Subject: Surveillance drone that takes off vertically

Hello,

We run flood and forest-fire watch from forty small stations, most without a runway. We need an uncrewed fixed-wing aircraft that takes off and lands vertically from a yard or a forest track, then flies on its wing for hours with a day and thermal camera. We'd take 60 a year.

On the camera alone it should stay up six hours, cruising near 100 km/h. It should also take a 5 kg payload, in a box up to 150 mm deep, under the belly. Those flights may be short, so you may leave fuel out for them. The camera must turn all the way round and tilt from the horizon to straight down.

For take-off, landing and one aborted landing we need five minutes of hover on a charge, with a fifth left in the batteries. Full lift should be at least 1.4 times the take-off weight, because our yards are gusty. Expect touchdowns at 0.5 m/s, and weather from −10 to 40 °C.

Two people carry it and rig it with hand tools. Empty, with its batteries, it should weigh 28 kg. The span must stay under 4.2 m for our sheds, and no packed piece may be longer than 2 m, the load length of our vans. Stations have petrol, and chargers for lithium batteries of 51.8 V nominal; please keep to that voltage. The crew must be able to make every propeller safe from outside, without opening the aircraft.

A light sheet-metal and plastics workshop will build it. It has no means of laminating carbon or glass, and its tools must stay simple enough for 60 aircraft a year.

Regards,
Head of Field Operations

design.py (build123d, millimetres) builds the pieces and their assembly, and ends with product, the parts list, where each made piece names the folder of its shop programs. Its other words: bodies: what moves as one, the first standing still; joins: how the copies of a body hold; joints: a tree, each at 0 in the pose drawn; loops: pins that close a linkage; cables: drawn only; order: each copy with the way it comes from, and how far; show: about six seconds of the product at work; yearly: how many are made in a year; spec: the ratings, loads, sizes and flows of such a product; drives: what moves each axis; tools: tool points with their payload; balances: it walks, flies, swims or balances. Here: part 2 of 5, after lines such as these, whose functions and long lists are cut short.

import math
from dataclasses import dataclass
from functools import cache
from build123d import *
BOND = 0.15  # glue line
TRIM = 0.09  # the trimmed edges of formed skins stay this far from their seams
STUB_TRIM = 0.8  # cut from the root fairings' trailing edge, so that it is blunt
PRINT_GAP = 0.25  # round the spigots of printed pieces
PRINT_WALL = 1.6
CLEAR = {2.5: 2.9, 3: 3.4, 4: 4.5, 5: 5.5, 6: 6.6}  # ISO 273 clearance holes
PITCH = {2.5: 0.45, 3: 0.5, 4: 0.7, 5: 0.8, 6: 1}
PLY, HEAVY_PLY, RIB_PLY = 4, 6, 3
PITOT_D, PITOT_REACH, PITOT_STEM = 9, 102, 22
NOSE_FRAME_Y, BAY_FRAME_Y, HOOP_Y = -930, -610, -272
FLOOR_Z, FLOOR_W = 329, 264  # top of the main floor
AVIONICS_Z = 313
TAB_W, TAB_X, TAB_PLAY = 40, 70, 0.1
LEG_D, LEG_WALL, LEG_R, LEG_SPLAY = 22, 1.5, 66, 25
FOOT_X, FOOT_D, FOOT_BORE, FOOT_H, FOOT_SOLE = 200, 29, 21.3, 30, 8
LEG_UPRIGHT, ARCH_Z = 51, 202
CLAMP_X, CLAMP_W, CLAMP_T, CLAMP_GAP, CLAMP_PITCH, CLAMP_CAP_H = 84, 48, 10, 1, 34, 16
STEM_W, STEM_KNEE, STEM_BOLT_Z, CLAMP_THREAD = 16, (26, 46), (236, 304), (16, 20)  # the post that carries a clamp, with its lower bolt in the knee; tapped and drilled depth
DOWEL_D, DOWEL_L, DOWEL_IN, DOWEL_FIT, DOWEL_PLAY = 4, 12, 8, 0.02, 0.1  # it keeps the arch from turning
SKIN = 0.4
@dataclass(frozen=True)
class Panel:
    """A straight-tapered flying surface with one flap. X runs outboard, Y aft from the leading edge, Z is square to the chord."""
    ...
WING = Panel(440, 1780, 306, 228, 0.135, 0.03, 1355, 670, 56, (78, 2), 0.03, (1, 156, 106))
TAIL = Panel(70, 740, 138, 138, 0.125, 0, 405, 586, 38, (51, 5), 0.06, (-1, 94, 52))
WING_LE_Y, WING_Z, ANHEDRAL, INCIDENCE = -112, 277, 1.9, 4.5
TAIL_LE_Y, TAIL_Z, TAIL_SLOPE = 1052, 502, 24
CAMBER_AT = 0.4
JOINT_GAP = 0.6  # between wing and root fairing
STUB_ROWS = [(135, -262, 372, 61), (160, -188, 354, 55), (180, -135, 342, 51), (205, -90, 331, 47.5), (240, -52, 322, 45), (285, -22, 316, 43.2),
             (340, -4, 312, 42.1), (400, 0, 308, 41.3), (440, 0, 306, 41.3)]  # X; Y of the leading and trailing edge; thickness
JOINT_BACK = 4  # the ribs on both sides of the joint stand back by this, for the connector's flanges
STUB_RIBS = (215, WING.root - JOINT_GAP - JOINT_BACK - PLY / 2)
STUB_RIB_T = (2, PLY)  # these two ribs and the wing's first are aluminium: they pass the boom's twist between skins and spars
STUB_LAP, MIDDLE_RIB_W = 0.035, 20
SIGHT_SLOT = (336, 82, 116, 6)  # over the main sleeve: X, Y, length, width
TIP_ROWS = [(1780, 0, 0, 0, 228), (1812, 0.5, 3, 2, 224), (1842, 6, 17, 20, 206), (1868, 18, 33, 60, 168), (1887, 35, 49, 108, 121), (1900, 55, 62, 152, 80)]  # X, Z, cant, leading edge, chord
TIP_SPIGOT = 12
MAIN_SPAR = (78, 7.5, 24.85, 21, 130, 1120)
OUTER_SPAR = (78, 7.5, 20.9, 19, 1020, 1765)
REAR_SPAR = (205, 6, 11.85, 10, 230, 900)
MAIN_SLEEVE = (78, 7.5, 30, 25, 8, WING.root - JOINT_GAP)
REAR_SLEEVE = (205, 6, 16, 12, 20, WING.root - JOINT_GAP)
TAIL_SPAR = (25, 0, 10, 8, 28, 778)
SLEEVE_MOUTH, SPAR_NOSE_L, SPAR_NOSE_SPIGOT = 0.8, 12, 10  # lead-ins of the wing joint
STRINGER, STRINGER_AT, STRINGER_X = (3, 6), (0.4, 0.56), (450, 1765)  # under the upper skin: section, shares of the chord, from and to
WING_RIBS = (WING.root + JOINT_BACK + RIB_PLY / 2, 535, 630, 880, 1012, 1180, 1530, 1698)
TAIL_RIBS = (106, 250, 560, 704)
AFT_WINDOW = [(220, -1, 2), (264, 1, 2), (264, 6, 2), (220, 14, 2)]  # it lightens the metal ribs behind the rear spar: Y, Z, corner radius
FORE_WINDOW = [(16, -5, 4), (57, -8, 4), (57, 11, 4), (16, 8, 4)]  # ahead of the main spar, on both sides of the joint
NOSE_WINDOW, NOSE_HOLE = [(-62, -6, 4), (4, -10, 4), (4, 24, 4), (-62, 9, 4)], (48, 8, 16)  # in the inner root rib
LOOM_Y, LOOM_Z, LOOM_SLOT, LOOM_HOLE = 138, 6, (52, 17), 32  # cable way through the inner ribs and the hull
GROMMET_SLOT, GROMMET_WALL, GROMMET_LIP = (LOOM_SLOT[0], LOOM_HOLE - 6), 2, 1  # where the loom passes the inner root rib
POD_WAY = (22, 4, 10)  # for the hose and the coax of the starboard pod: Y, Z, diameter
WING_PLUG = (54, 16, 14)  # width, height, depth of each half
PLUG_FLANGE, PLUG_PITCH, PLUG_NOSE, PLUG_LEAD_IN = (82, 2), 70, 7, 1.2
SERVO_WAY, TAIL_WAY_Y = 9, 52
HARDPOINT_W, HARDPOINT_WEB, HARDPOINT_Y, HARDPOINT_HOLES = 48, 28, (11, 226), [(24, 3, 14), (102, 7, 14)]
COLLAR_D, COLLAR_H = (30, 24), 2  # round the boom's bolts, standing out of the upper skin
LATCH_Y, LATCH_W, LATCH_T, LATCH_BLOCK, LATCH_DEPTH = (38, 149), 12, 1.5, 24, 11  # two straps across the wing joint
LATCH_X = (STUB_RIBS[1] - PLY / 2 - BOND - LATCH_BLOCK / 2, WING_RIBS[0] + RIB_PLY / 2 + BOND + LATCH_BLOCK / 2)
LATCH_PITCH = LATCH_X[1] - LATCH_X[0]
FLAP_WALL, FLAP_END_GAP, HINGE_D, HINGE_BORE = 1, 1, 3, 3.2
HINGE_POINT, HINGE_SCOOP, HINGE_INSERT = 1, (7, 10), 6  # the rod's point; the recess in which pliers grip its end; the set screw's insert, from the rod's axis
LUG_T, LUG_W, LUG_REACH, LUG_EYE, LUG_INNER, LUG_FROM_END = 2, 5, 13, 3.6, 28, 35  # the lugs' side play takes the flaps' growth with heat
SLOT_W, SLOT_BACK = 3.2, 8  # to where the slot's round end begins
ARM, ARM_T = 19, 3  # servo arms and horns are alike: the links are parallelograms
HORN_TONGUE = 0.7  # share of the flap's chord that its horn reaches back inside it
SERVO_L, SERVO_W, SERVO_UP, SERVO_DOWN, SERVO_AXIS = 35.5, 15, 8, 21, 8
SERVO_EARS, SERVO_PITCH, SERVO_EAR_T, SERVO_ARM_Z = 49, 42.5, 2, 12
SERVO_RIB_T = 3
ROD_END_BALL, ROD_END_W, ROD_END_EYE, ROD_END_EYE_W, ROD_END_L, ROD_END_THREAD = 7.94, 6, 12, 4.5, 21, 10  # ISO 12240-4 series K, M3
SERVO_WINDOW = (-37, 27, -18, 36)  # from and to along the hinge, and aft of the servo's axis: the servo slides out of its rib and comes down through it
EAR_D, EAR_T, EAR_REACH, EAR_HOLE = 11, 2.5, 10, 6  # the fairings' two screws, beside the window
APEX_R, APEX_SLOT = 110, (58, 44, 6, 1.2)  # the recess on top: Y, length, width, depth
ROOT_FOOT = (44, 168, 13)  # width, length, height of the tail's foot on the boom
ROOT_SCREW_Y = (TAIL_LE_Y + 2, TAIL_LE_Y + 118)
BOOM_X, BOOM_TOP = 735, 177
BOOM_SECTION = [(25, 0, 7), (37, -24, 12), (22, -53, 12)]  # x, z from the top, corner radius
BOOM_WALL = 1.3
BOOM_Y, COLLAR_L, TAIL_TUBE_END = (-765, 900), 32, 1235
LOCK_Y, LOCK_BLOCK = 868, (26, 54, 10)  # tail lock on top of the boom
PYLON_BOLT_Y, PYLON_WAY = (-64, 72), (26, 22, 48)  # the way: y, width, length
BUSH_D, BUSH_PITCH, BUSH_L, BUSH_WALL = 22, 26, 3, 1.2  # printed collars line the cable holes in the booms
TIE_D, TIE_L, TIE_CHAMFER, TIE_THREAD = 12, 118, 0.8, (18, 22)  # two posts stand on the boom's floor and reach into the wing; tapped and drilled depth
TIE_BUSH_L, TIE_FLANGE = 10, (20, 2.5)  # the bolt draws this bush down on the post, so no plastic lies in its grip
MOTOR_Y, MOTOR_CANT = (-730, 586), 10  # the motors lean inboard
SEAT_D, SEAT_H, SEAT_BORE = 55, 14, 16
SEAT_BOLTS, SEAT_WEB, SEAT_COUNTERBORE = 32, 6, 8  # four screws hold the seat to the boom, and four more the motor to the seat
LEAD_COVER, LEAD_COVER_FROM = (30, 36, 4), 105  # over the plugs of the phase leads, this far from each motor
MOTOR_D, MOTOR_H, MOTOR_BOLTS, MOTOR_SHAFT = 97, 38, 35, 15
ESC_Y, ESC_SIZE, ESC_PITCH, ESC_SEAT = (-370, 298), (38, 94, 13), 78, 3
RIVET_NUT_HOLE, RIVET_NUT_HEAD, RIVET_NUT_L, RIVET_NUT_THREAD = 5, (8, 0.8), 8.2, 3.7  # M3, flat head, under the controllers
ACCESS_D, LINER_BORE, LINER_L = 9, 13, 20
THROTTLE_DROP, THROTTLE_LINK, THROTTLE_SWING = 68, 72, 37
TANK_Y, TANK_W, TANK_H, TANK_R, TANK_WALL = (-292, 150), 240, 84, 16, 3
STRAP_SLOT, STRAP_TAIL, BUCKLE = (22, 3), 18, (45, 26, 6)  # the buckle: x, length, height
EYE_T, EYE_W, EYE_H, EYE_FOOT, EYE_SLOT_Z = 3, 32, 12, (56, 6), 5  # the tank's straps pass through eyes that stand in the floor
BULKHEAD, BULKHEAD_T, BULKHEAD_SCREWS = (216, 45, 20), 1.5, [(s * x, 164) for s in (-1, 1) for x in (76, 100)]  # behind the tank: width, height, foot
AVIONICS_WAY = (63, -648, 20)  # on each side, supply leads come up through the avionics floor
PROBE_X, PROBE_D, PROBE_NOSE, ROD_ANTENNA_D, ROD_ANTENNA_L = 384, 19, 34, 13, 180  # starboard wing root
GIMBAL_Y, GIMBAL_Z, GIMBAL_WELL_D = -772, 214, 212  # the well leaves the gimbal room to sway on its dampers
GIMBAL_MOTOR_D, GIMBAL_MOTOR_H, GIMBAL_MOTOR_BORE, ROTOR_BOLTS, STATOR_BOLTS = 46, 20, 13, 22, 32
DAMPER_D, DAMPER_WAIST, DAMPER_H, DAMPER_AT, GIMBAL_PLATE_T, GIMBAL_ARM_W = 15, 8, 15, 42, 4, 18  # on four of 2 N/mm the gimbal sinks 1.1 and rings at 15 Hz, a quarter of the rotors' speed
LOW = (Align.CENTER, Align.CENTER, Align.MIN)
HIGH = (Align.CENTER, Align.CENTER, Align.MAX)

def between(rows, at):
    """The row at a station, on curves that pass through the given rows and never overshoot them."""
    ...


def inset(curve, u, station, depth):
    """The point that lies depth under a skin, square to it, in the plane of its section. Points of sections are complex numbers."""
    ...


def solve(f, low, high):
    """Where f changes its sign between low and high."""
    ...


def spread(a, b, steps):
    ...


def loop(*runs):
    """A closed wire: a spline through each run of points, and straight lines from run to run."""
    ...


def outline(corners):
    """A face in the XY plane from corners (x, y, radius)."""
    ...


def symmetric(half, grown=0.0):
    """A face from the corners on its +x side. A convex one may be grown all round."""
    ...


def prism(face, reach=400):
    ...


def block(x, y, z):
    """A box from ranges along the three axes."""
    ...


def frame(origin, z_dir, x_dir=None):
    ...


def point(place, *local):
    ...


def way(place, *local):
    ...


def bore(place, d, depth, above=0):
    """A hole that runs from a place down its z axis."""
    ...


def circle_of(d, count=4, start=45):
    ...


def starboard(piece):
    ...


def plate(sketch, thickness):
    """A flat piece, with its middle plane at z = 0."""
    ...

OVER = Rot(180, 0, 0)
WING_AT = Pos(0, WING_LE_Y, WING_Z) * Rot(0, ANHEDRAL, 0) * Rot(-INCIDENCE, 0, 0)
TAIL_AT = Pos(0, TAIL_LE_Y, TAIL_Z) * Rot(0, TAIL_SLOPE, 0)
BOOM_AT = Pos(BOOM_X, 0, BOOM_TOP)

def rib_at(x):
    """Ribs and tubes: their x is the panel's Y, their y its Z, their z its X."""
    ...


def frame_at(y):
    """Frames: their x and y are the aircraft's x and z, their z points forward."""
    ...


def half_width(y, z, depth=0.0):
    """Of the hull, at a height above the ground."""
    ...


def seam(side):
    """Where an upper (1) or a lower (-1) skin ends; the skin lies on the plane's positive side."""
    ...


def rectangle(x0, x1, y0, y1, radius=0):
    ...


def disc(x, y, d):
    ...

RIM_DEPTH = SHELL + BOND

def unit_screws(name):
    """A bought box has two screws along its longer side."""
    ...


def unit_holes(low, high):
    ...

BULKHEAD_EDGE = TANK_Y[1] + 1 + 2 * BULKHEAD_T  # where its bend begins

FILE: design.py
def bulkhead_foot():
    with BuildSketch() as shape:
        add(outline([(s * BULKHEAD[0] / 2, y, r) for s, y, r in ((-1, BULKHEAD_EDGE, 0), (1, BULKHEAD_EDGE, 0), (1, TANK_Y[1] + 1 + BULKHEAD[2], 3), (-1, TANK_Y[1] + 1 + BULKHEAD[2], 3))]))
        with Locations(*BULKHEAD_SCREWS):
            Circle(CLEAR[3] / 2, mode=Mode.SUBTRACT)
        with Locations(*[(p.position.X, p.position.Y) for p in unit_screws("Power unit")]):
            Circle(4, mode=Mode.SUBTRACT)  # round the heads of the power unit's screws
    return shape.sketch


def make_tank_bulkhead():
    """Screwed down once the tank is in: it stops the tank aft, and stands between it and the power board."""
    foot = bulkhead_foot()
    with BuildPart() as bulkhead:
        extrude(foot, amount=BULKHEAD_T)
        with BuildSketch(Plane(Pos(0, BULKHEAD_EDGE, 0) * Rot(0, 0, 180) * rib_at(0))):
            add(folded_edge(BULKHEAD_T, BULKHEAD_T, BULKHEAD[1]))
        extrude(amount=BULKHEAD[0] / 2, both=True)
    return bulkhead.part


def make_strap_eye():
    """It comes up through the floor, whose top is at y = 0, and hangs on its foot."""
    with BuildSketch() as shape:
        add(symmetric([(EYE_FOOT[0] / 2, -PLY - EYE_FOOT[1], 2), (EYE_FOOT[0] / 2, -PLY, 0), (EYE_W / 2, -PLY, 0), (EYE_W / 2, EYE_H, 4)]))
        with Locations((0, EYE_SLOT_Z)):
            RectangleRounded(*STRAP_SLOT, 1, mode=Mode.SUBTRACT)
    return plate(shape.sketch, EYE_T)


DAMPER_SPOTS = [(sx * DAMPER_AT, sy * DAMPER_AT) for sx in (-1, 1) for sy in (-1, 1)]


def make_avionics_floor():
    front, rear = NOSE_FRAME_Y + PLY / 2, BAY_FRAME_Y - PLY / 2
    edge = [(half_width(y, AVIONICS_Z - PLY, RIM_DEPTH - 0.05), y) for y in spread(front, rear, 8)]
    with BuildSketch() as shape:
        add(Face(loop(edge, [(-x, y) for x, y in reversed(edge)])))
        with Locations(*[(x, y) for x in (-TAB_X, TAB_X) for y in (front, rear)]):
            Rectangle(TAB_W, 2 * PLY)
        add([disc(0, GIMBAL_Y, GIMBAL_MOTOR_D + 24), *(disc(s * AVIONICS_WAY[0], *AVIONICS_WAY[1:]) for s in (-1, 1))], mode=Mode.SUBTRACT)
        with Locations((0, GIMBAL_Y)):  # lifted off its dampers and turned 45 degrees, the whole gimbal drops out through this cross
            for turn in (0, 90):
                SlotCenterToCenter(2 * math.sqrt(2) * DAMPER_AT, GIMBAL_ARM_W + 4, rotation=turn, mode=Mode.SUBTRACT)
        with Locations(*[(x, GIMBAL_Y + y) for x, y in DAMPER_SPOTS]):
            Circle(CLEAR[4] / 2, mode=Mode.SUBTRACT)
        with Locations(*unit_holes(front, rear)):
            Circle(CLEAR[3] / 2, mode=Mode.SUBTRACT)
    return plate(shape.sketch, PLY)


LEG_SWING = math.radians(LEG_SPLAY)
LEG_SLANT = (ARCH_Z - FOOT_SOLE - LEG_UPRIGHT - LEG_R) / math.cos(LEG_SWING)
LEG_LEVEL = 2 * (FOOT_X - LEG_R - LEG_SLANT * math.sin(LEG_SWING))


def make_leg_arch():
    """Its origin is the middle of the level part. It gives 5 mm before it yields, at 1100 N a foot, and is changed from outside."""
    knee = ARCH_Z - FOOT_SOLE - LEG_UPRIGHT - LEG_R * math.tan(LEG_SWING / 2)
    side = [(FOOT_X, FOOT_SOLE - ARCH_Z), (FOOT_X, -knee), (FOOT_X - knee * math.tan(LEG_SWING), 0)]
    with BuildPart() as arch:
        with BuildLine(Plane.XZ) as path:
            FilletPolyline(*side, *((-x, z) for x, z in reversed(side)), radius=LEG_R)
        with BuildSketch(Plane((FOOT_X, 0, FOOT_SOLE - ARCH_Z))):
            Circle(LEG_D / 2)
            Circle(LEG_D / 2 - LEG_WALL, mode=Mode.SUBTRACT)
        sweep(path=path.wire())
        add([bore(Pos(s * CLAMP_X, 0, LEG_D / 2), DOWEL_D + DOWEL_PLAY, LEG_D / 2, 1) for s in (-1, 1)], mode=Mode.SUBTRACT)
    return arch.part


UPWARD = Rot(90, 0, 0)  # for holes that run up from a plate's lower edge
CLAMP_SCREW_AT = [Pos(k * CLAMP_PITCH / 2, 0, 0) * UPWARD for k in (-1, 1)]
STEM_BOLT_AT = [Pos(-CLAMP_W / 2, z - ARCH_Z, 0) * Rot(0, -90, 0) for z in STEM_BOLT_Z]


def leg_post_outline():
    """Round the arch's axis, y up; its straight edge lies on the frame."""
    half, top = CLAMP_W / 2, FLOOR_Z - PLY - BOND - ARCH_Z
    with BuildSketch() as shape:
        add(outline([(-half, CLAMP_GAP / 2, 0), (half, CLAMP_GAP / 2, 0), (half, STEM_KNEE[0], 4), (STEM_W - half, STEM_KNEE[1], 6), (STEM_W - half, top, 0), (-half, top, 0)]))
        Circle(LEG_D / 2, mode=Mode.SUBTRACT)
    return shape.sketch


def make_leg_post():
    """Bolted and bonded to the hoop or the firewall, it reaches through the hull with the upper half of a clamp."""
    shape = leg_post_outline()
    with BuildPart() as post:
        extrude(shape, amount=CLAMP_T / 2, both=True)
        add(bore(STEM_BOLT_AT[1], 5, STEM_W), mode=Mode.SUBTRACT)  # M5
        add([bore(at, d, depth) for at in (STEM_BOLT_AT[0], *CLAMP_SCREW_AT) for d, depth in zip((5, 5 - PITCH[5]), CLAMP_THREAD)], mode=Mode.SUBTRACT)  # M5
        add(bore(UPWARD, DOWEL_D - DOWEL_FIT, LEG_D / 2 + DOWEL_IN + 2), mode=Mode.SUBTRACT)
    return post.part


def leg_cap_outline():
    with BuildSketch() as shape:
        add(symmetric([(CLAMP_W / 2, -CLAMP_GAP / 2 - CLAMP_CAP_H, 2), (CLAMP_W / 2, -CLAMP_GAP / 2, 0)]))
        Circle(LEG_D / 2, mode=Mode.SUBTRACT)
    return shape.sketch


def make_leg_cap():
    shape = leg_cap_outline()
    with BuildPart() as cap:
        extrude(shape, amount=CLAMP_T / 2, both=True)
        add([bore(at, CLEAR[5], 0, CLAMP_CAP_H + CLAMP_GAP) for at in CLAMP_SCREW_AT], mode=Mode.SUBTRACT)
    return cap.part


def make_foot():
    """Rubber ferrule for a 22 mm tube."""
    with BuildPart() as foot:
        Cylinder(FOOT_D / 2, FOOT_H, align=LOW)
        fillet(foot.edges().sort_by(Axis.Z)[0], 4)
        with Locations((0, 0, FOOT_H)):
            Hole(FOOT_BORE / 2, FOOT_H - FOOT_SOLE)
    return foot.part


# ================================================================ wing and tail sections
UPPER, LOWER = 1, -1


def aerofoil(u, side, chord, thickness, camber):
    """Y and the height from the chord plane; u runs from the trailing edge (-1) to the leading edge (0). The trailing edge is as thick as two skins."""
    s = u * u
    half = 5 * thickness * (-0.2969 * u - 0.126 * s - 0.3516 * s ** 2 + 0.2843 * s ** 3 - 0.1036 * s ** 4)
    mean = camber * (1 - ((s - CAMBER_AT) / (CAMBER_AT if s < CAMBER_AT else 1 - CAMBER_AT)) ** 2)
    return complex(chord * s, half + side * mean + (SKIN + 0.06) * s)


def panel_curve(panel, side):
    return lambda u, x: aerofoil(u, side, panel.chord(x), panel.thickness * panel.chord(x), panel.camber * panel.chord(x))


def stub_curve(side):
    def curve(u, x):
        nose, tail, thickness = between(STUB_ROWS, x)
        return nose + aerofoil(u, side, tail - nose, thickness, WING.camber * WING.root_chord)
    return curve


def skin_run(curve, side, x, depth=0.0, start=-1.0, end=-0.0):
    return [(x, p.real, side * p.imag * (u < 0)) for u, p in ((u, inset(curve, u, x, depth)) for u in spread(start, end, 24))]


def under(curve, x, y, depth=0.0):
    """The u of a section at which the layer depth under the skin passes Y."""
    return solve(lambda u: inset(curve, u, x, depth).real - y, -1.05, 0)


def surface_z(panel, side, x, y, depth=0.0):
    curve = panel_curve(panel, side)
    return side * inset(curve, under(curve, x, y, depth), x, depth).imag


def section_runs(curves, x, depth=0.0, last=None):
    """A whole section, as far back as Y = last or as it is still 3 thick."""
    upper, lower = curves
    if depth and last is None:
        last = inset(upper, solve(lambda u: inset(upper, u, x, depth).imag + inset(lower, u, x, depth).imag - 3, -1, -0.5), x, depth).real
    top, bottom = (skin_run(c, side, x, depth, under(c, x, last, depth) if last else -1) for c, side in ((upper, UPPER), (lower, LOWER)))
    return top, top[-1:] + bottom[-2::-1]


def skin_section(curve, side, x):
    """Of one skin, cut off upright at the trailing edge."""
    return loop(skin_run(curve, side, x), skin_run(curve, side, x, SKIN, under(curve, x, curve(-1, x).real, SKIN))[::-1])


def room_runs(curves, x, depth, first, last):
    """The room inside a printed section, between two shares of its chord."""
    top, bottom = (skin_run(c, side, x, depth, -math.sqrt(last), -math.sqrt(first)) for c, side in zip(curves, (UPPER, LOWER)))
    return top, bottom[::-1]


def curves_of(panel):
    return panel_curve(panel, UPPER), panel_curve(panel, LOWER)


STUB_CURVES = stub_curve(UPPER), stub_curve(LOWER)


def panel_body(panel, first, last, depth=0.0):
    return Solid.make_loft([loop(*section_runs(curves_of(panel), x, depth)) for x in (first, last)], ruled=True)


def rib_outline(curves, x, last=None, depth=SKIN + BOND, first=None):
    face = Face(loop(*([(y, z) for _, y, z in run] for run in section_runs(curves, x, depth, last))))
    face = face if face.normal_at().Z > 0 else -face
    return (face & rectangle(first, 400, -60, 60)).face() if first else face


def panel_rib(panel, x, last=None):
    """A rib's outline: its nose is cut off behind the leading edge's strip, and the wing's are notched for the stringers."""
    face = rib_outline(curves_of(panel), x, last, first=panel.lap * panel.chord(x) + 2)
    if panel == WING and x > STRINGER_X[0]:
        half = STRINGER[0] / 2 + BOND
        face = (face - [Pos(p.Y, p.Z) * Rot(0, 0, lean) * rectangle(-half, half, -STRINGER[1] - BOND, 3) for p, lean in (under_upper_skin(share, x - RIB_PLY / 2) for share in STRINGER_AT)]).face()
    return face


def under_upper_skin(share, x):
    """The point of the wing that a stringer's top passes, and how the skin leans there."""
    p, q = (inset(panel_curve(WING, UPPER), u, x, SKIN + BOND) for u in (-math.sqrt(share), -math.sqrt(share) - 0.001))
    return Vector(x, p.real, p.imag), math.degrees(math.atan2((q - p).imag, (q - p).real))


def stringer_at(share):
    """x along it, z square to the skin."""
    (a, lean), (b, _) = (under_upper_skin(share, x) for x in STRINGER_X)
    return frame(a, (b - a).cross(way(Rot(lean, 0, 0), 0, 1, 0)), b - a)


def make_stringer():
    """It keeps the upper skin from buckling between the ribs."""
    with BuildPart() as stringer:
        Box(STRINGER_X[1] - STRINGER_X[0], *STRINGER, align=(Align.MIN, Align.CENTER, Align.MAX))
    return stringer.part


def nose_run(curves, x, depth, share):
    """Round the leading edge, from this share of the chord on the upper skin to the same on the lower."""
    top, bottom = (skin_run(c, side, x, depth, -math.sqrt(share)) for c, side in zip(curves, (UPPER, LOWER)))
    return top[::2] + bottom[-3::-2]


def nose_strip(curves, stations, share, wall):
    """A channel inside the leading edge, which joins the upper and the lower skin by a lap on each."""
    with BuildPart() as strip:
        add(Solid.make_loft([loop(nose_run(curves, x, SKIN + BOND, share), nose_run(curves, x, SKIN + BOND + wall, share)[::-1]) for x in stations], ruled=len(stations) == 2))
    return strip.part


def strip_ends(panel):
    """It stops short of the printed spigots."""
    return [panel.root + (TIP_SPIGOT + 1 if panel == TAIL else 1), panel.tip - TIP_SPIGOT - 1]


def make_port_wing_nose_strip():
    """Its edges are trimmed along the pull of the press."""
    ends = strip_ends(WING)
    (a, *_, b), (d, *_, c) = (nose_run(curves_of(WING), x, SKIN + BOND, WING.lap) for x in ends)
    with BuildPart() as strip:
        add(nose_strip(curves_of(WING), ends, WING.lap + 0.01, SKIN))
        add(frame_at(0) * prism(outline([(x, z, 0) for x, _, z in (a, b, c, d)]), 40), mode=Mode.INTERSECT)
    return strip.part


def make_starboard_wing_nose_strip():
    return starboard(make_port_wing_nose_strip())


def make_tail_nose_strip():
    return nose_strip(curves_of(TAIL), strip_ends(TAIL), TAIL.lap, SKIN)


@cache
def hinge(panel):
    """The flap's frame in its panel, with x along the hinge, and the radius of the flap's nose."""
    x, y = panel.flap_middle, panel.chord(panel.flap_middle) - panel.flap_chord
    top, bottom = (surface_z(panel, side, x, y) for side in (UPPER, LOWER))
    sweep_back = math.degrees(math.atan2(panel.tip_chord - panel.root_chord, panel.tip - panel.root))
    return Pos(x, y, round((top + bottom) / 2, 1)) * Rot(0, 0, sweep_back), round((top - bottom) / 2 - 0.3, 1)


def in_plan(panel, face):
    at = hinge(panel)[0]
    return Pos(0, 0, -at.position.Z) * at * face


def fairing_seats(panel):
    """The places of the servo fairing's screws on the lower skin, with z pointing out of it."""
    x0, x1, y0, y1 = SERVO_WINDOW
    for x in (x0 - EAR_REACH, x1 + EAR_REACH):
        spot = point(hinge(panel)[0], x, (y0 + y1) / 2 - panel.servo[0], 0)
        p, a, b = (Vector(u, v, surface_z(panel, LOWER, u, v)) for u, v in ((spot.X, spot.Y), (spot.X + 1, spot.Y), (spot.X, spot.Y + 0.2)))
        yield frame(p, (b - p).cross(a - p))


def flap_bay(panel):
    half, nose = panel.flap_length / 2 + FLAP_END_GAP, hinge(panel)[1]
    return in_plan(panel, rectangle(-half, half, -0.7 * nose, panel.flap_chord + 20, 3))


def through_skin(side, y):
    """Where a line that stands on the boom at y passes the wing's skin."""
    def spot(z):
        return point(WING_AT.inverse() * BOOM_AT, 0, y, z)
    return spot(solve(lambda z: spot(z).Z - surface_z(WING, side, spot(z).X, spot(z).Y), 30, 120))


def skin_openings(panel, side):
    """In plan: for the servo and its fairing's screws, the boom's posts, bolts and looms, and the latches."""
    cuts = []
    if side == LOWER:
        x0, x1, y0, y1 = SERVO_WINDOW
        cuts.append(in_plan(panel, rectangle(x0, x1, y0 - panel.servo[0], y1 - panel.servo[0], 4)))
        cuts += [disc(at.position.X, at.position.Y, EAR_HOLE) for at in fairing_seats(panel)]
    if panel == WING:
        spots = [through_skin(side, y) for y in (*PYLON_BOLT_Y, PYLON_WAY[0])]
        cuts += [disc(p.X, p.Y, (d if side == UPPER else TIE_D) + 1) for p, d in zip(spots, COLLAR_D)]
        if side == LOWER:
            cuts.append(Pos(spots[2].X, spots[2].Y) * rectangle(-PYLON_WAY[1] / 2 - 2, PYLON_WAY[1] / 2 + 2, -PYLON_WAY[2] / 2 - 2, PYLON_WAY[2] / 2 + 2, 10))
        else:
            cuts += [disc(LATCH_X[1], y, 7) for y in LATCH_Y]
    return cuts


def skin_stations(panel):
    return spread(panel.root + TRIM, panel.tip - TRIM, 1 if panel.root_chord == panel.tip_chord else 16)


def panel_skin(panel, side):
    curve = panel_curve(panel, side)
    with BuildPart() as skin:
        add(Solid.make_loft([skin_section(curve, side, x) for x in skin_stations(panel)], ruled=True))
        split(bisect_by=seam(side))
        add([prism(cut) for cut in (flap_bay(panel), *skin_openings(panel, side))], mode=Mode.SUBTRACT)
    return skin.part


def make_port_upper_wing_skin():
    return panel_skin(WING, UPPER)


def make_port_lower_wing_skin():
    return panel_skin(WING, LOWER)


def make_starboard_upper_wing_skin():
    return starboard(make_port_upper_wing_skin())


def make_starboard_lower_wing_skin():
    return starboard(make_port_lower_wing_skin())


def make_upper_tail_skin():
    return panel_skin(TAIL, UPPER)


def make_port_lower_tail_skin():
    return panel_skin(TAIL, LOWER)


def make_starboard_lower_tail_skin():
    return starboard(make_port_lower_tail_skin())


# ---------------------------------------------------------------- wing roots
def stub_stations(last=WING.root - JOINT_GAP):
    return [STUB_ROWS[0][0] + (last - STUB_ROWS[0][0]) * f ** 1.3 for f in spread(0, 1, 30)]


@cache
def stub_root(side):
    """In plan, what is cut from a root fairing where it meets the hull, and along its trailing edge."""
    def outside(u, x):
        spots = [point(WING_AT, x, p.real, side * p.imag) for p in (inset(stub_curve(side), u, x, depth) for depth in (0, SKIN))]
        return min(p.X - half_width(p.Y, p.Z) for p in spots) - BOND

    edge = [(x, stub_curve(side)(u, x).real) for u, x in ((u, solve(lambda x: outside(u, x), STUB_ROWS[0][0] + 2, 200)) for u in spread(-1, -0.14, 48))]
    (x0, y0), (x1, y1) = edge[0], edge[-1]
    tail = [(x, stub_curve(side)(-1, x).real - STUB_TRIM) for x in reversed(stub_stations(WING.root)) if x > x0 + 1]
    corners = (*tail, (x0 + 3 * BOND, y0 - STUB_TRIM), *edge[1:], (x1 + 5, y1 - 3), (x1 + 5, y1 - 130), (100, y1 - 130), (100, y0 + 70), (WING.root, y0 + 70))
    return outline([(x, y, 0) for x, y in corners])


def stub_openings(side, probe=False):
    x, y, length, width = SIGHT_SLOT
    slot = Pos(x, y) * rectangle(-length / 2, length / 2, -width / 2, width / 2, 2.8)
    cuts = [*(disc(LATCH_X[0], y, 7) for y in LATCH_Y), slot] * (side == UPPER)
    return cuts + [disc(PROBE_X, 18, 10)] * (probe and side == LOWER)


def root_fairing(side, probe=False):
    curve = stub_curve(side)
    with BuildPart() as fairing:
        add(Solid.make_loft([skin_section(curve, side, x) for x in stub_stations()]))
        split(bisect_by=seam(side))
        add([prism(cut) for cut in (stub_root(side), *stub_openings(side, probe))], mode=Mode.SUBTRACT)
    return fairing.part


def make_port_upper_root_fairing():
    return root_fairing(UPPER)


def make_port_lower_root_fairing():
    return root_fairing(LOWER)


def make_starboard_upper_root_fairing():
    return starboard(root_fairing(UPPER))


def make_starboard_lower_root_fairing():
    return starboard(root_fairing(LOWER, probe=True))


def make_port_root_nose_strip():
    return nose_strip(STUB_CURVES, spread(STUB_RIBS[0] + PLY, STUB_RIBS[1] - PLY, 30), STUB_LAP, PRINT_WALL)


def make_starboard_root_nose_strip():
    return starboard(make_port_root_nose_strip())


PROBE_AT = WING_AT * Pos(PROBE_X, 0, 0) * Rot(INCIDENCE, 0, 0) * Rot(0, -ANHEDRAL, 0)  # level again
ROD_ANTENNA_AT = Pos(0, -6, -15) * OVER


def make_probe_pod():
    """On the starboard leading edge: it carries the second pitot probe and the data link's rod antenna."""
    edge = Solid.make_loft([loop(*section_runs(STUB_CURVES, x, -BOND, 80)) for x in spread(PROBE_X - 15, PROBE_X + 15, 3)])
    with BuildPart() as pod:
        with Locations(frame((0, 0, 0), (0, -1, 0))):
            Cone(PROBE_D / 2, 7, PROBE_NOSE - 12, align=LOW)
            Cylinder(PROBE_D / 2, 14, align=HIGH)
        with BuildSketch(Plane.XY.offset(ROD_ANTENNA_AT.position.Z)):
            with Locations((0, 7)):
                SlotOverall(44, PROBE_D - 2, rotation=90)
        extrude(amount=13)
        add((PROBE_AT.inverse() * WING_AT * edge).mirror(Plane.YZ), mode=Mode.SUBTRACT)
        add([bore(frame((0, 12 - PROBE_NOSE, 0), (0, -1, 0)), 6.2, 17), bore(ROD_ANTENNA_AT, 6.2, 14)], mode=Mode.SUBTRACT)
        add(block((-3, 3), (-6, 21), (-13, -1)), mode=Mode.SUBTRACT)  # way for hose and coax
    return pod.part


def make_wing_pitot_probe():
    with BuildPart() as probe:
        with BuildSketch(Plane.XZ):
            Polygon((1, -13), (3, -13), (3, 0), (6, 0), (6, 10), (PITOT_D / 2, 14), (PITOT_D / 2, 72), (2, 92), (1, 92), align=None)
        revolve()
    return probe.part


def make_rod_antenna():
    with BuildPart() as rod:
        Cylinder(ROD_ANTENNA_D / 2, ROD_ANTENNA_L, align=LOW)
        fillet(rod.edges().sort_by(Axis.Z)[-1], 4)
        Cylinder(3, 8, align=HIGH)
    return rod.part


# ---------------------------------------------------------------- spars and ribs
def tube(size, mouth=0.0):
    _, _, outside, inside, first, last = size
    with BuildPart() as length:
        Cylinder(outside / 2, last - first, align=LOW)
        Hole(inside / 2)
        if mouth:
            chamfer(length.faces().sort_by(Axis.Z)[-1].inner_wires()[0].edges(), mouth)
    return length.part


def tube_at(size):
    return rib_at(size[4]) * Pos(*size[:2])


def make_main_spar():
    return tube(MAIN_SPAR)


def make_outer_spar():
    return tube(OUTER_SPAR)


def make_rear_spar():
    return tube(REAR_SPAR)


def make_tail_spar():
    return tube(TAIL_SPAR)


def make_main_sleeve():
    return tube(MAIN_SLEEVE, SLEEVE_MOUTH)


def make_rear_sleeve():
    return tube(REAR_SLEEVE, SLEEVE_MOUTH)


def spar_nose(spar):
    """A tapered plug in the spar's end, which finds the sleeve."""
    outside, inside = spar[2] / 2 - PRINT_GAP, spar[3] / 2 - BOND
    with BuildPart() as nose:
        Cone(0.6 * outside, outside, SPAR_NOSE_L, align=HIGH)
        Cylinder(inside, SPAR_NOSE_SPIGOT, align=LOW)
        chamfer(nose.edges().sort_by(Axis.Z)[-1], 0.5)
        with Locations((0, 0, SPAR_NOSE_SPIGOT)):
            Hole(inside - 2, SPAR_NOSE_SPIGOT + 4)
    return nose.part


def make_main_spar_nose():
    return spar_nose(MAIN_SPAR)


def make_rear_spar_nose():
    return spar_nose(REAR_SPAR)


def seat_of(size, play=BOND):
    return disc(size[0], size[1], size[2] + 2 * play)


PLUG_SPOTS = [(k * PLUG_PITCH / 2, 0) for k in (-1, 1)]


def loom_way():
    return Pos(LOOM_Y, LOOM_Z) * rectangle(-LOOM_SLOT[0] / 2, LOOM_SLOT[0] / 2, -LOOM_SLOT[1] / 2, LOOM_SLOT[1] / 2, 8)


def plug_seat():
    width, height = (v + 2 * PRINT_GAP for v in WING_PLUG[:2])
    return [Pos(LOOM_Y, LOOM_Z) * cut for cut in (rectangle(-width / 2, width / 2, -height / 2, height / 2, 2), *(disc(x, y, CLEAR[3]) for x, y in PLUG_SPOTS))]


def stub_rib(k):
    """The fairings and these two ribs are a closed box, which takes the wing's twist to the sleeves beside the hull."""
    with BuildSketch() as shape:
        add(rib_outline(STUB_CURVES, STUB_RIBS[k] + STUB_RIB_T[k] / 2))
        add([seat_of(MAIN_SLEEVE), seat_of(REAR_SLEEVE), *(plug_seat() if k else [Pos(LOOM_Y, LOOM_Z) * SlotOverall(*GROMMET_SLOT, mode=Mode.PRIVATE), disc(*POD_WAY[:2], 26)])], mode=Mode.SUBTRACT)
        add([outline(AFT_WINDOW), *([outline(FORE_WINDOW)] if k else [outline(NOSE_WINDOW), disc(*NOSE_HOLE)])], mode=Mode.SUBTRACT)
    return plate(shape.sketch, STUB_RIB_T[k])


def make_inner_root_rib():
    return stub_rib(0)


def make_outer_root_rib():
    return stub_rib(1)


def make_loom_grommet():
    """It keeps the wing's power leads off the edge of the inner root rib."""
    with BuildPart() as grommet:
        for grown, thickness, mode in ((GROMMET_LIP, STUB_RIB_T[0] + 2 * GROMMET_LIP, Mode.ADD), (GROMMET_LIP + 1, STUB_RIB_T[0], Mode.SUBTRACT),
                                       (0.15, STUB_RIB_T[0], Mode.ADD), (-GROMMET_WALL, STUB_RIB_T[0] + 2 * GROMMET_LIP, Mode.SUBTRACT)):  # lips, groove, neck, way
            with BuildSketch():
                SlotOverall(*(size + 2 * grown for size in GROMMET_SLOT))
            extrude(amount=thickness / 2, both=True, mode=mode)
    return grommet.part

def make_port_middle_root_rib():
    """Its flanges close the box under the slot in the upper fairing."""
    x, half = SIGHT_SLOT[0], MIDDLE_RIB_W / 2

    def body(first, last, depth, aft):
        return Solid.make_loft([loop(*section_runs(STUB_CURVES, station, depth, aft)) for station in spread(first, last, 2)])

    with BuildPart() as rib:
        add(body(x - half, x + half, SKIN + BOND, REAR_SLEEVE[0] + 50))
        add(block((x - half, x + half), (12, 300), (-40, 40)), mode=Mode.INTERSECT)
        add([body(*sorted((x + s, x + s * (half + 1))), SKIN + BOND + PRINT_WALL, REAR_SLEEVE[0] + 52) for s in (-1, 1)], mode=Mode.SUBTRACT)
        add([rib_at(x) * prism(face, 30) for face in (seat_of(MAIN_SLEEVE, PRINT_GAP), seat_of(REAR_SLEEVE, PRINT_GAP), loom_way(), disc(*POD_WAY))], mode=Mode.SUBTRACT)
    return rib.part


def make_starboard_middle_root_rib():
    return starboard(make_port_middle_root_rib())


def cove_y(panel, x):
    """The front of the web that closes the flap's bay, or None beside the flap."""
    if abs(x - panel.flap_middle) < panel.flap_length / 2:
        return panel.chord(x) - panel.flap_chord - hinge(panel)[1] - 1 - RIB_PLY - 2 * BOND


def rod_way(panel, x):
    """Where the hinge rod passes a rib beside the flap."""
    at = hinge(panel)[0]
    spot = point(at, (x - panel.flap_middle) / way(at, 1, 0, 0).X, 0, 0)
    return disc(spot.Y, spot.Z, HINGE_BORE + 0.3)


def wing_rib(k):
    """The loom runs as far as the boom, and the servo's lead as far as the servo."""
    x = WING_RIBS[k]
    with BuildSketch() as shape:
        add(panel_rib(WING, x + RIB_PLY / 2, cove_y(WING, x + RIB_PLY / 2)))
        add([seat_of(MAIN_SPAR if x < MAIN_SPAR[5] else OUTER_SPAR), *([disc(36, 4, 16)] if k else [outline(FORE_WINDOW), outline(AFT_WINDOW)])], mode=Mode.SUBTRACT)
        if x < WING.flap_middle:
            add(plug_seat() if k == 0 else loom_way() if x < BOOM_X else disc(LOOM_Y, LOOM_Z, SERVO_WAY), mode=Mode.SUBTRACT)
        if x < REAR_SPAR[5]:
            add(seat_of(REAR_SPAR), mode=Mode.SUBTRACT)
        if x == WING_RIBS[-1]:
            add(rod_way(WING, x), mode=Mode.SUBTRACT)
    return plate(shape.sketch, RIB_PLY)


def make_wing_rib_a():
    return wing_rib(0)


def make_wing_rib_b():
    return wing_rib(1)


def make_wing_rib_c():
    return wing_rib(2)


def make_wing_rib_d():
    return wing_rib(3)


def make_wing_rib_e():
    return wing_rib(4)


def make_wing_rib_f():
    return wing_rib(5)


def make_wing_rib_g():
    return wing_rib(6)


def make_wing_rib_h():
    return wing_rib(7)


def tail_rib(x):
    with BuildSketch() as shape:
        add(panel_rib(TAIL, x, cove_y(TAIL, x)))
        add([seat_of(TAIL_SPAR), disc(TAIL_WAY_Y, 0, SERVO_WAY - 1)] + [rod_way(TAIL, x)] * (x == TAIL_RIBS[0]), mode=Mode.SUBTRACT)
    return plate(shape.sketch, RIB_PLY)


def make_tail_end_rib():
    return tail_rib(TAIL_RIBS[0])


def make_tail_rib():
    return tail_rib(TAIL_RIBS[1])


def pylon_way(low, high):
    y, width, length = PYLON_WAY
    return Solid.extrude(Pos(0, y, low) * rectangle(-width / 2, width / 2, -length / 2, length / 2, 8), (0, 0, high - low))


HARDPOINT_AT = WING_AT * Pos(BOOM_X, 0, 0)
TIE_FOOT_Z = BOOM_SECTION[2][1] + BOOM_WALL
BOLT_SEATS = [Pos(0, y, TIE_FOOT_Z + TIE_L + TIE_BUSH_L) for y in PYLON_BOLT_Y]  # under the bushes' flanges, in the boom's frame


def make_port_hardpoint():
    """The block inside the wing that hands the boom's loads to both spars."""
    half, boom, inboard = HARDPOINT_W / 2, HARDPOINT_AT.inverse() * BOOM_AT, Pos(-BOOM_X, 0, 0)
    with BuildSketch() as pocket:
        add(rib_outline(curves_of(WING), BOOM_X + half, HARDPOINT_Y[1] - 3, SKIN + 3, HARDPOINT_Y[0] + 3))
        add([seat_of(MAIN_SPAR, 3), seat_of(REAR_SPAR, 3), rectangle(MAIN_SPAR[0] - 2, MAIN_SPAR[0] + 2, -40, 40), rectangle(REAR_SPAR[0] - 2, REAR_SPAR[0] + 2, -40, 40)], mode=Mode.SUBTRACT)
    with BuildPart() as hardpoint:
        add(inboard * panel_body(WING, BOOM_X - half, BOOM_X + half, SKIN + BOND))
        add(block((-half, half), HARDPOINT_Y, (-40, 40)), mode=Mode.INTERSECT)
        add([rib_at(s * (HARDPOINT_WEB / 2 + half)) * prism(face, half) for s in (-1, 1) for face in pocket.faces()], mode=Mode.SUBTRACT)
        for y, d in zip(PYLON_BOLT_Y, COLLAR_D):
            top = through_skin(UPPER, y)
            add(inboard * bore(Pos(top.X, top.Y, top.Z), d, 5, 8) & Pos(0, 0, COLLAR_H) * inboard * panel_body(WING, BOOM_X - half, BOOM_X + half))
        add([rib_at(0) * prism(face, 30) for face in (seat_of(MAIN_SPAR), seat_of(REAR_SPAR), loom_way(), *(disc(*hole) for hole in HARDPOINT_HOLES))], mode=Mode.SUBTRACT)
        add([inboard * stringer_at(share) * block((0, BOOM_X), (-STRINGER[0] / 2 - BOND, STRINGER[0] / 2 + BOND), (-STRINGER[1] - BOND, 2)) for share in STRINGER_AT], mode=Mode.SUBTRACT)
        add(boom * pylon_way(0, 72), mode=Mode.SUBTRACT)
        for seat in BOLT_SEATS:
            add([bore(boom * seat, TIE_D + 2 * PRINT_GAP, 60), bore(boom * seat, TIE_FLANGE[0] + 2 * PRINT_GAP, 0, 40)], mode=Mode.SUBTRACT)
    return hardpoint.part


def make_starboard_hardpoint():
    return starboard(make_port_hardpoint())


def latch_top(at):
    """The wing's upper surface under a latch, with z square to it."""
    a, b = (Vector(0, y, surface_z(WING, UPPER, WING.root, y)) for y in (at - 0.5, at + 0.5))
    return frame((a + b) / 2 + Vector(0, 0, 0.05), Vector(1, 0, 0).cross(b - a), (1, 0, 0))


def latch_block(y):
    """Under the skin on each side of the wing joint, bonded to the rib, with an insert for the latch's screw."""
    with BuildPart() as backing:
        extrude(rib_at(0) * rib_outline(curves_of(WING), LATCH_X[1] + LATCH_BLOCK / 2, depth=SKIN + 0.05), amount=LATCH_BLOCK / 2, both=True)
        add(latch_top(y) * block((-20, 20), (-11, 11), (-LATCH_DEPTH, 5)), mode=Mode.INTERSECT)
        add(bore(latch_top(y), 5, LATCH_DEPTH), mode=Mode.SUBTRACT)
    return backing.part


def make_front_latch_block():
    return latch_block(LATCH_Y[0])


def make_rear_latch_block():
    return latch_block(LATCH_Y[1])


def make_wing_latch():
    with BuildSketch() as shape:
        SlotCenterToCenter(LATCH_PITCH, LATCH_W)
        with GridLocations(LATCH_PITCH, 0, 2, 1):
            Circle(CLEAR[4] / 2, mode=Mode.SUBTRACT)
    return plate(shape.sketch, LATCH_T)


def wing_connector(male):
    """Blind-mate connector with four power and twelve signal contacts; its face is at z = 0. The socket's insert floats 0.8 each way in its shell."""
    width, height, depth = WING_PLUG
    with BuildPart() as half:
        with BuildSketch():
            RectangleRounded(width, height, 2)
        extrude(amount=-depth)
        with BuildSketch(Plane.XY.offset(-JOINT_BACK)):
            RectangleRounded(PLUG_FLANGE[0], height, 4)
            with Locations(*PLUG_SPOTS):
                Circle(CLEAR[3] / 2, mode=Mode.SUBTRACT)
        extrude(amount=PLUG_FLANGE[1])
        with BuildSketch():
            SlotOverall(width - 8 - 0.4 * male, height - 5 - 0.4 * male)
        extrude(amount=PLUG_NOSE if male else -PLUG_NOSE, mode=Mode.ADD if male else Mode.SUBTRACT)
        front = half.faces().sort_by(Axis.Z)[-1]
        chamfer((front.outer_wire() if male else front.inner_wires()[0]).edges(), PLUG_LEAD_IN)
    return half.part


def make_wing_plug():
    return wing_connector(True)


def make_wing_socket():
    return wing_connector(False)


def rod_end_at(panel, beyond):
    """On the hinge line, this far past the end of the flap at which the rod is drawn out; z points that way."""
    sense = panel.pin[0]
    return hinge(panel)[0] * Pos(sense * (panel.flap_length / 2 + beyond), 0, 0) * Rot(0, 90 * sense, 0)


def set_screw_at(panel):
    """On the hinge rod's axis, with z pointing down."""
    return hinge(panel)[0] * Pos(panel.pin[0] * (panel.flap_length / 2 + panel.pin[2]), 0, 0) * OVER


def rod_cuts(panel):
    """The hinge rod's way out through the wing tip or the tail's apex, and the holes for its set screw."""
    end, screw_at = rod_end_at(panel, panel.pin[1]), set_screw_at(panel)
    return [bore(end, HINGE_BORE + 0.2, panel.pin[1]), bore(end * Pos(0, 0, -HINGE_SCOOP[1]), HINGE_SCOOP[0], 0, 40),
            bore(screw_at, 3.2, 0, HINGE_INSERT), bore(screw_at * Pos(0, 0, HINGE_INSERT), 4, 4, 1), bore(screw_at * Pos(0, 0, HINGE_INSERT), 4.6, 0, 10)]


def make_port_wing_tip():
    """The upturned tip: a hollow shell with a spigot that is bonded between the skins."""
    def ring(row, depth=0.0, room=False):
        x, z, cant, nose, chord = row
        curves = curves_of(Panel(0, 1, chord, chord, WING.thickness, WING.camber, 0, 0, 0, (), 0, ()))
        return Pos(x - WING.tip, nose, z) * Rot(0, -cant, 0) * loop(*(room_runs(curves, 0, depth, 0.035, 0.71) if room else section_runs(curves, 0, depth)))

    inner, first = SKIN + PRINT_GAP + PRINT_WALL, TIP_ROWS[0][1:]
    with BuildPart() as tip:
        add(Solid.make_loft([ring(row) for row in TIP_ROWS]))
        add(Solid.extrude(Face(ring(TIP_ROWS[0], SKIN + PRINT_GAP)), (-TIP_SPIGOT, 0, 0)))
        add(Solid.make_loft([ring((WING.tip - TIP_SPIGOT - 1, *first), inner, True), ring((WING.tip + 4, *first), inner, True),
                             *(ring(row, PRINT_WALL + 0.4, True) for row in TIP_ROWS[1:5])], ruled=True), mode=Mode.SUBTRACT)
        add([Pos(-WING.tip, 0, 0) * cut for cut in rod_cuts(WING)], mode=Mode.SUBTRACT)
    return tip.part


def make_starboard_wing_tip():
    return starboard(make_port_wing_tip())


def tail_room(first, last):
    """The hollow behind the spar in the tail's printed joints."""
    return Solid.extrude(Face(loop(*room_runs(curves_of(TAIL), first, SKIN + PRINT_GAP + PRINT_WALL, 0.25, 0.68))), (last - first, 0, 0))


def make_tail_apex():
    """It joins the two tail panels in an arc, and takes the ends of both spars."""
    slope = math.radians(TAIL_SLOPE)
    straight = APEX_R * math.tan(slope)
    section = Face(loop(*section_runs(curves_of(TAIL), 0)))
    top, bend = Pos(0, 0, APEX_R - APEX_R / math.cos(slope)), Axis((0, 0, -APEX_R / math.cos(slope)), (0, 1, 0))
    arc, leg = Solid.revolve(top * section, TAIL_SLOPE, bend), Rot(0, TAIL_SLOPE, 0)
    slot_y, slot_l, slot_w, slot_depth = APEX_SLOT
    with BuildPart() as apex:
        add([arc, leg * panel_body(TAIL, straight, TAIL.root), leg * panel_body(TAIL, TAIL.root, TAIL.root + TIP_SPIGOT, SKIN + PRINT_GAP)])
        add(leg * bore(tube_at(TAIL_SPAR), TAIL_SPAR[2] + 2 * BOND, 1, 80), mode=Mode.SUBTRACT)
        add(leg * tail_room(straight - 14, TAIL.root + TIP_SPIGOT + 1), mode=Mode.SUBTRACT)
        add([leg * cut for cut in rod_cuts(TAIL)], mode=Mode.SUBTRACT)
        recess = Pos(slot_y, surface_z(TAIL, UPPER, TAIL.root, slot_y)) * rectangle(-slot_w / 2, slot_w / 2, -slot_depth, 2)
        add(Solid.revolve(top * rib_at(0) * recess, math.degrees(slot_l / 2 / APEX_R), bend), mode=Mode.SUBTRACT)
        mirror(about=Plane.YZ)
    return apex.part


ROOT_AT = BOOM_AT * Pos(0, TAIL_LE_Y, 0)


def bush(x, y):
    """A collar under z = 0 that locates its piece in a cable hole of the boom, and the way through it."""
    collar = bore(Pos(x, y, 0), BUSH_D - 2 * PRINT_GAP, BUSH_L)
    return collar.chamfer(0.5, None, collar.edges().sort_by(Axis.Z)[:1]), bore(Pos(x, y, 0), BUSH_D - 2 * (PRINT_GAP + BUSH_WALL), BUSH_L, 4)


def make_port_tail_root():
    """The foot of a tail panel, screwed down on the boom."""
    panel, (width, length, height) = ROOT_AT.inverse() * TAIL_AT, ROOT_FOOT
    middle = TAIL.root_chord / 2 - 2
    with BuildPart() as root:
        for z, less in ((0, 0), (height, 9)):
            with BuildSketch(Plane.XY.offset(z)):
                with Locations((0, middle)):
                    RectangleRounded(width - less, length - less, 14 - less / 2)
        loft()
        add([panel * panel_body(TAIL, TAIL.tip, TAIL.tip + 60), panel * panel_body(TAIL, TAIL.tip - TIP_SPIGOT, TAIL.tip, SKIN + PRINT_GAP)])
        split(bisect_by=Plane.XY)
        add(panel * bore(rib_at(TAIL_SPAR[5] + 1) * Pos(*TAIL_SPAR[:2]), TAIL_SPAR[2] + 2 * BOND, 80), mode=Mode.SUBTRACT)
        add(panel * tail_room(TAIL.tip - TIP_SPIGOT - 1, TAIL.tip + 56), mode=Mode.SUBTRACT)
        collar, way_in = bush(0, TAIL_WAY_Y)
        add(collar)
        add([way_in, Solid.extrude(Pos(0, 0, PRINT_WALL) * rectangle(-15, 12, 36, 108, 5), (0, 0, height - 5))], mode=Mode.SUBTRACT)  # way for the servo's lead
        add([bore(Pos(0, y - TAIL_LE_Y, 0) * OVER, 5, 10) for y in ROOT_SCREW_Y], mode=Mode.SUBTRACT)
    return root.part


def make_starboard_tail_root():
    return starboard(make_port_tail_root())


# ================================================================ ailerons, ruddervators and their drives
def wedge(radius, end, half):
    touch = [(p := end + 1j * s * half) * (r := radius / abs(p)) * complex(r, s * math.sqrt(1 - r * r)) for s in (1, -1)]
    corners = [touch[1], end - 1j * half, end + 1j * half, touch[0]]
    points = [(p.real, p.imag) for p in corners]
    return Face(Wire([*(Edge.make_line(a, b) for a, b in zip(points, points[1:])), Edge.make_three_point_arc(points[3], (-radius, 0), points[0])]))


def flap_room(panel, play=0.0):
    """The hollow between a flap's walls, or what fits into it with this play."""
    at, nose = hinge(panel)
    share = 1 - 0.9 / (nose - FLAP_WALL)
    return wedge(nose - FLAP_WALL - play, complex(panel.flap_chord, -at.position.Z) * share, 0.9 - play)


def flap_section(panel):
    """In the hinge's frame: x aft, y up. A round nose, two thin walls, and a web that holds the hinge rod."""
    at, nose = hinge(panel)
    with BuildSketch() as shape:
        add(wedge(nose, complex(panel.flap_chord, -at.position.Z), FLAP_WALL))
        add(flap_room(panel), mode=Mode.SUBTRACT)
        Circle(HINGE_BORE / 2 + FLAP_WALL)
        Rectangle(FLAP_WALL, 2 * nose - FLAP_WALL)
        Circle(HINGE_BORE / 2, mode=Mode.SUBTRACT)
    return shape.sketch


def lug_stations(panel):
    return [s * x for s in (-1, 1) for x in (LUG_INNER, panel.flap_length / 2 - LUG_FROM_END)]


def flap(panel):
    """Along z, with slots in its nose for the horn and four hinge lugs."""
    section = flap_section(panel)
    with BuildPart() as surface:
        extrude(section, amount=panel.flap_length / 2, both=True)
        with BuildSketch(Plane.XZ):
            with Locations(*[(0, z) for z in (0, *lug_stations(panel))]):
                SlotCenterPoint((-10, 0), (SLOT_BACK, 0), SLOT_W)
        extrude(amount=15, both=True, mode=Mode.SUBTRACT)
    return surface.part


def make_aileron():
    return flap(WING)


def make_ruddervator():
    return flap(TAIL)


def hinge_rod_length(panel):
    return panel.flap_length - 2 + panel.pin[1]


def hinge_rod(panel):
    """It goes in dry and last, point first; its back end is at z = 0."""
    with BuildPart() as rod:
        Cylinder(HINGE_D / 2, hinge_rod_length(panel), align=HIGH)
        chamfer(rod.edges().filter_by(GeomType.CIRCLE), HINGE_POINT)
    return rod.part


def make_aileron_hinge_rod():
    return hinge_rod(WING)


def make_ruddervator_hinge_rod():
    return hinge_rod(TAIL)


def make_hinge_lug():
    with BuildSketch() as shape:
        Circle(LUG_EYE)
        Rectangle(LUG_REACH, LUG_W, align=(Align.MAX, Align.CENTER))
        Circle(HINGE_BORE / 2, mode=Mode.SUBTRACT)
    return plate(shape.sketch, LUG_T)


def horn(panel):
    """It goes in through the flap's middle slot and turns on the hinge rod. Its tongue is bonded between the flap's walls, with a waxed mandrel in the rod's place."""
    back = SLOT_BACK - 0.1
    with BuildSketch() as shape:
        Polygon((0, LUG_EYE), (0, -9), (-4.3, 1.3 - ARM), (4.3, -1.3 - ARM), (back, -9), (back, LUG_EYE - 1), align=None)
        add(flap_room(panel, BOND) & rectangle(-ARM, HORN_TONGUE * panel.flap_chord, -ARM, ARM))
        with Locations((0, -ARM)):
            Circle(4.5)
            Circle(3 / 2, mode=Mode.SUBTRACT)  # M3
        Circle(HINGE_BORE / 2, mode=Mode.SUBTRACT)
    return plate(shape.sketch, ARM_T)


def make_horn():
    return horn(WING)


def make_ruddervator_horn():
    return horn(TAIL)


def cove_web(panel):
    """It closes the flap's bay and takes the hinge lugs; x along the hinge, y up."""
    at, nose = hinge(panel)
    half = panel.flap_length / 2

    def edge(side, x):
        spots = [point(at, x, -nose - 1 - k * RIB_PLY, 0) for k in (0, 1)]
        return x, side * min(side * surface_z(panel, side, p.X, p.Y, SKIN + BOND / 3) for p in spots) - at.position.Z

    with BuildSketch() as shape:
        Polygon(edge(LOWER, -half), edge(LOWER, half), edge(UPPER, half), edge(UPPER, -half), align=None)
        with Locations(*[(x, 0) for x in lug_stations(panel)]):
            Rectangle(LUG_T + 2 * BOND, LUG_W + 0.2, mode=Mode.SUBTRACT)
    return plate(shape.sketch, RIB_PLY)


def make_aileron_web():
    return cove_web(WING)


def make_ruddervator_web():
    return cove_web(TAIL)


SERVO_MIDDLE = SERVO_L / 2 - SERVO_AXIS
SERVO_HOLES = [(SERVO_MIDDLE + k * SERVO_PITCH / 2, 0) for k in (-1, 1)]
SERVO_RIB_X = -SERVO_ARM_Z - SERVO_RIB_T / 2


def servo_seat():
    """The window and the two M2.5 holes that take a servo, round its axis."""
    return [Pos(SERVO_MIDDLE, 0) * rectangle(-SERVO_L / 2 - 0.2, SERVO_L / 2 + 0.2, -SERVO_W / 2 - 0.2, SERVO_W / 2 + 0.2), *(disc(x, y, 2.5) for x, y in SERVO_HOLES)]


def servo_rib(panel):
    """Square to the hinge, with its origin on the servo's axis."""
    at, (ahead, below) = hinge(panel)[0], panel.servo
    spar = OUTER_SPAR if panel == WING else TAIL_SPAR
    axis = point(at, SERVO_RIB_X, -ahead, -below)
    to_rib = Pos(-axis.Y, -axis.Z)
    with BuildSketch() as shape:
        add(to_rib * panel_rib(panel, axis.X + 4, cove_y(panel, axis.X) - 0.5))
        add(rectangle(-15.5, 34.5, -SERVO_W / 2 - 3, 4, 3))  # it stands out of the skin, under the fairing
        add([to_rib * seat_of(spar, 0.2 if panel == WING else BOND), *servo_seat()], mode=Mode.SUBTRACT)
    return plate(shape.sketch, SERVO_RIB_T)


def make_aileron_servo_rib():
    return servo_rib(WING)


def make_ruddervator_servo_rib():
    return servo_rib(TAIL)


def servo_fairing(panel):
    """A blister over the servo's window, open at the back for the link; its origin is on the servo's axis."""
    at, (x0, x1, y0, y1) = hinge(panel)[0] * Pos(0, -panel.servo[0], -panel.servo[1]), SERVO_WINDOW
    skin = surface_z(panel, LOWER, at.position.X, at.position.Y) - at.position.Z
    shoulder, bottom = min(skin, -SERVO_W / 2 - 3) - 2.5, -ARM - ROD_END_EYE / 2 - 2.5
    seats = [at.inverse() * seat for seat in fairing_seats(panel)]

    def blister(less):
        levels = [(skin + 7 + less, x0 - 5, x1 + 5, y0 - 12, y1 + 4), (shoulder + less, x0 - 3, x1 + 3, y0 - 8, y1 + 3), (bottom + less, -6, 15, y0 + 1, y1 - 2)]
        return Solid.make_loft([Pos(0, 0, z) * rectangle(a + less, b - less, c + less, d - less, 7 - less).outer_wire() for z, a, b, c, d in levels], ruled=True)

    with BuildPart() as fairing:
        add(blister(0))
        add([bore(seat, EAR_D, 1, EAR_T) for seat in seats])
        add([Pos(seat.position) * Rot(0, 0, 90 * s) * block((-EAR_D / 2 + 1, EAR_D / 2 - 1), (0, EAR_REACH), (0.3 - EAR_T, 1)) for seat, s in zip(seats, (-1, 1))])
        add([blister(PRINT_WALL), *(bore(seat, CLEAR[3], 2, EAR_T) for seat in seats)], mode=Mode.SUBTRACT)
        add(block((-2.5, 10), (y1 - 14, y1 + 10), (bottom + PRINT_WALL + 0.5, 10)), mode=Mode.SUBTRACT)
        add(at.inverse() * panel_body(panel, panel.flap_middle - 60, panel.flap_middle + 60, -0.05), mode=Mode.SUBTRACT)
    return fairing.part


def make_port_aileron_fairing():
    return servo_fairing(WING)


def make_starboard_aileron_fairing():
    return starboard(servo_fairing(WING))


def make_port_ruddervator_fairing():
    return servo_fairing(TAIL)


def make_starboard_ruddervator_fairing():
    return starboard(servo_fairing(TAIL))


def make_servo_case():
    """The ears' underside is at z = 0, the output on the z axis."""
    with BuildPart() as case:
        with Locations((SERVO_MIDDLE, 0, -SERVO_DOWN)):
            Box(SERVO_L, SERVO_W, SERVO_UP + SERVO_DOWN, align=LOW)
        fillet(case.edges().filter_by(Axis.Z), 1.5)
        with BuildSketch():
            with Locations((SERVO_MIDDLE, 0)):
                RectangleRounded(SERVO_EARS, SERVO_W - 3, 2)
            with Locations(*SERVO_HOLES):
                Circle(CLEAR[2.5] / 2, mode=Mode.SUBTRACT)
        extrude(amount=SERVO_EAR_T)
        Cylinder(6, SERVO_UP + 1.5, align=LOW)
        with Locations((0, 0, SERVO_UP + 1.5)):
            Hole(3.05, 7)
    return case.part


def make_servo_arm():
    """The 25-tooth output with its clamped aluminium arm, which points along -y."""
    with BuildPart() as arm:
        with BuildSketch(Plane.XY.offset(SERVO_ARM_Z - ARM_T / 2)):
            Circle(5.5)
            with Locations((0, -ARM / 2)):
                SlotCenterToCenter(ARM, 7, rotation=90)
            with Locations((0, -ARM)):
                Circle(3 / 2, mode=Mode.SUBTRACT)  # M3
        extrude(amount=ARM_T)
        with Locations((0, 0, SERVO_UP - 5)):
            Cylinder(3, SERVO_ARM_Z - SERVO_UP + 8, align=LOW)
    return arm.part


def make_rod_end():
    """The shank points along +x, the eye's axis is z."""
    with BuildPart() as housing:
        Cylinder(ROD_END_EYE / 2, ROD_END_EYE_W)
        with Locations(Pos(ROD_END_L, 0, 0) * Rot(0, 90, 0)):
            Cylinder(2.75, ROD_END_L - 5, align=HIGH)
            Hole(3 / 2, ROD_END_THREAD)
        Sphere(ROD_END_BALL / 2 + 0.03, mode=Mode.SUBTRACT)
    return housing.part


def make_rod_end_ball():
    with BuildPart() as ball:
        Sphere(ROD_END_BALL / 2)
        Box(ROD_END_BALL, ROD_END_BALL, ROD_END_W, mode=Mode.INTERSECT)
        Hole(3 / 2 + 0.02)
    return ball.part


def rod_length(centres):
    return 5 * round((centres - 2 * ROD_END_L + 15) / 5)


def push_rod(centres):
    with BuildPart() as rod:
        Cylinder(3 / 2, rod_length(centres), align=HIGH)
    return rod.part


def make_aileron_push_rod():
    return push_rod(math.hypot(*WING.servo))


def make_ruddervator_push_rod():
    return push_rod(math.hypot(*TAIL.servo))


def make_throttle_push_rod():
    return push_rod(THROTTLE_LINK)


# ================================================================ booms
def boom_section(depth=0.0):
    return symmetric(BOOM_SECTION, -depth)


def boom_length(face, first, last):
    return Solid.extrude(frame_at(first) * face, (0, last - first, 0))


MOTOR_FOOT = [Pos(0, y, 0) * Rot(0, -MOTOR_CANT, 0) for y in MOTOR_Y]  # on the boom's top, z along the motor
MOTOR_SPOTS = circle_of(MOTOR_BOLTS)
SEAT_SPOTS = circle_of(SEAT_BOLTS, start=0)
LEAD_COVER_Y = [y - math.copysign(LEAD_COVER_FROM, y) for y in MOTOR_Y]
BUSH_Y = [PYLON_WAY[0] + k * BUSH_PITCH / 2 for k in (-1, 1)]
TAIL_TUBE_Y = (BOOM_Y[1] + COLLAR_L, TAIL_TUBE_END)


def boom_holes():
    """Place, diameter and depth of each. Those in the belly under the motors let a driver reach the seats' screws."""
    holes = [(Pos(0, y, 1), BUSH_D, 10) for y in LEAD_COVER_Y]
    for motor, foot in zip(MOTOR_Y, MOTOR_FOOT):
        holes += [(Pos(x, motor + y, 1), CLEAR[4], 6) for x, y in SEAT_SPOTS] + [(foot * Pos(0, 0, 6), SEAT_BORE, 14)]
        holes += [(Pos(x, motor + y, -58) * OVER, ACCESS_D, 14) for x, y in SEAT_SPOTS]
    for y in ESC_Y:
        holes += [(Pos(0, y + k * ESC_PITCH / 2, 1), RIVET_NUT_HOLE, 6) for k in (-1, 1)] + [(Pos(0, y, 1), BUSH_D, 10)]
    holes += [hole for y in PYLON_BOLT_Y for hole in ((Pos(0, y, 1), TIE_D + 0.2, 8), (Pos(0, y, -58) * OVER, CLEAR[6], 10))] + [(Pos(0, y, 1), BUSH_D, 10) for y in BUSH_Y]
    return holes + [(Pos(0, LOCK_Y, 1), CLEAR[4], 6)]


def tail_tube_holes():
    holes = [(Pos(0, y, 1), CLEAR[4], 6) for y in ROOT_SCREW_Y] + [(Pos(0, y, -58) * OVER, ACCESS_D, 10) for y in ROOT_SCREW_Y]
    return holes + [(Pos(0, TAIL_LE_Y + TAIL_WAY_Y, 1), BUSH_D, 10)]


def boom_tube(ends, holes):
    with BuildPart() as boom:
        add(boom_length(boom_section() - boom_section(BOOM_WALL), *ends))
        add([bore(*hole) for hole in holes], mode=Mode.SUBTRACT)
    return boom.part
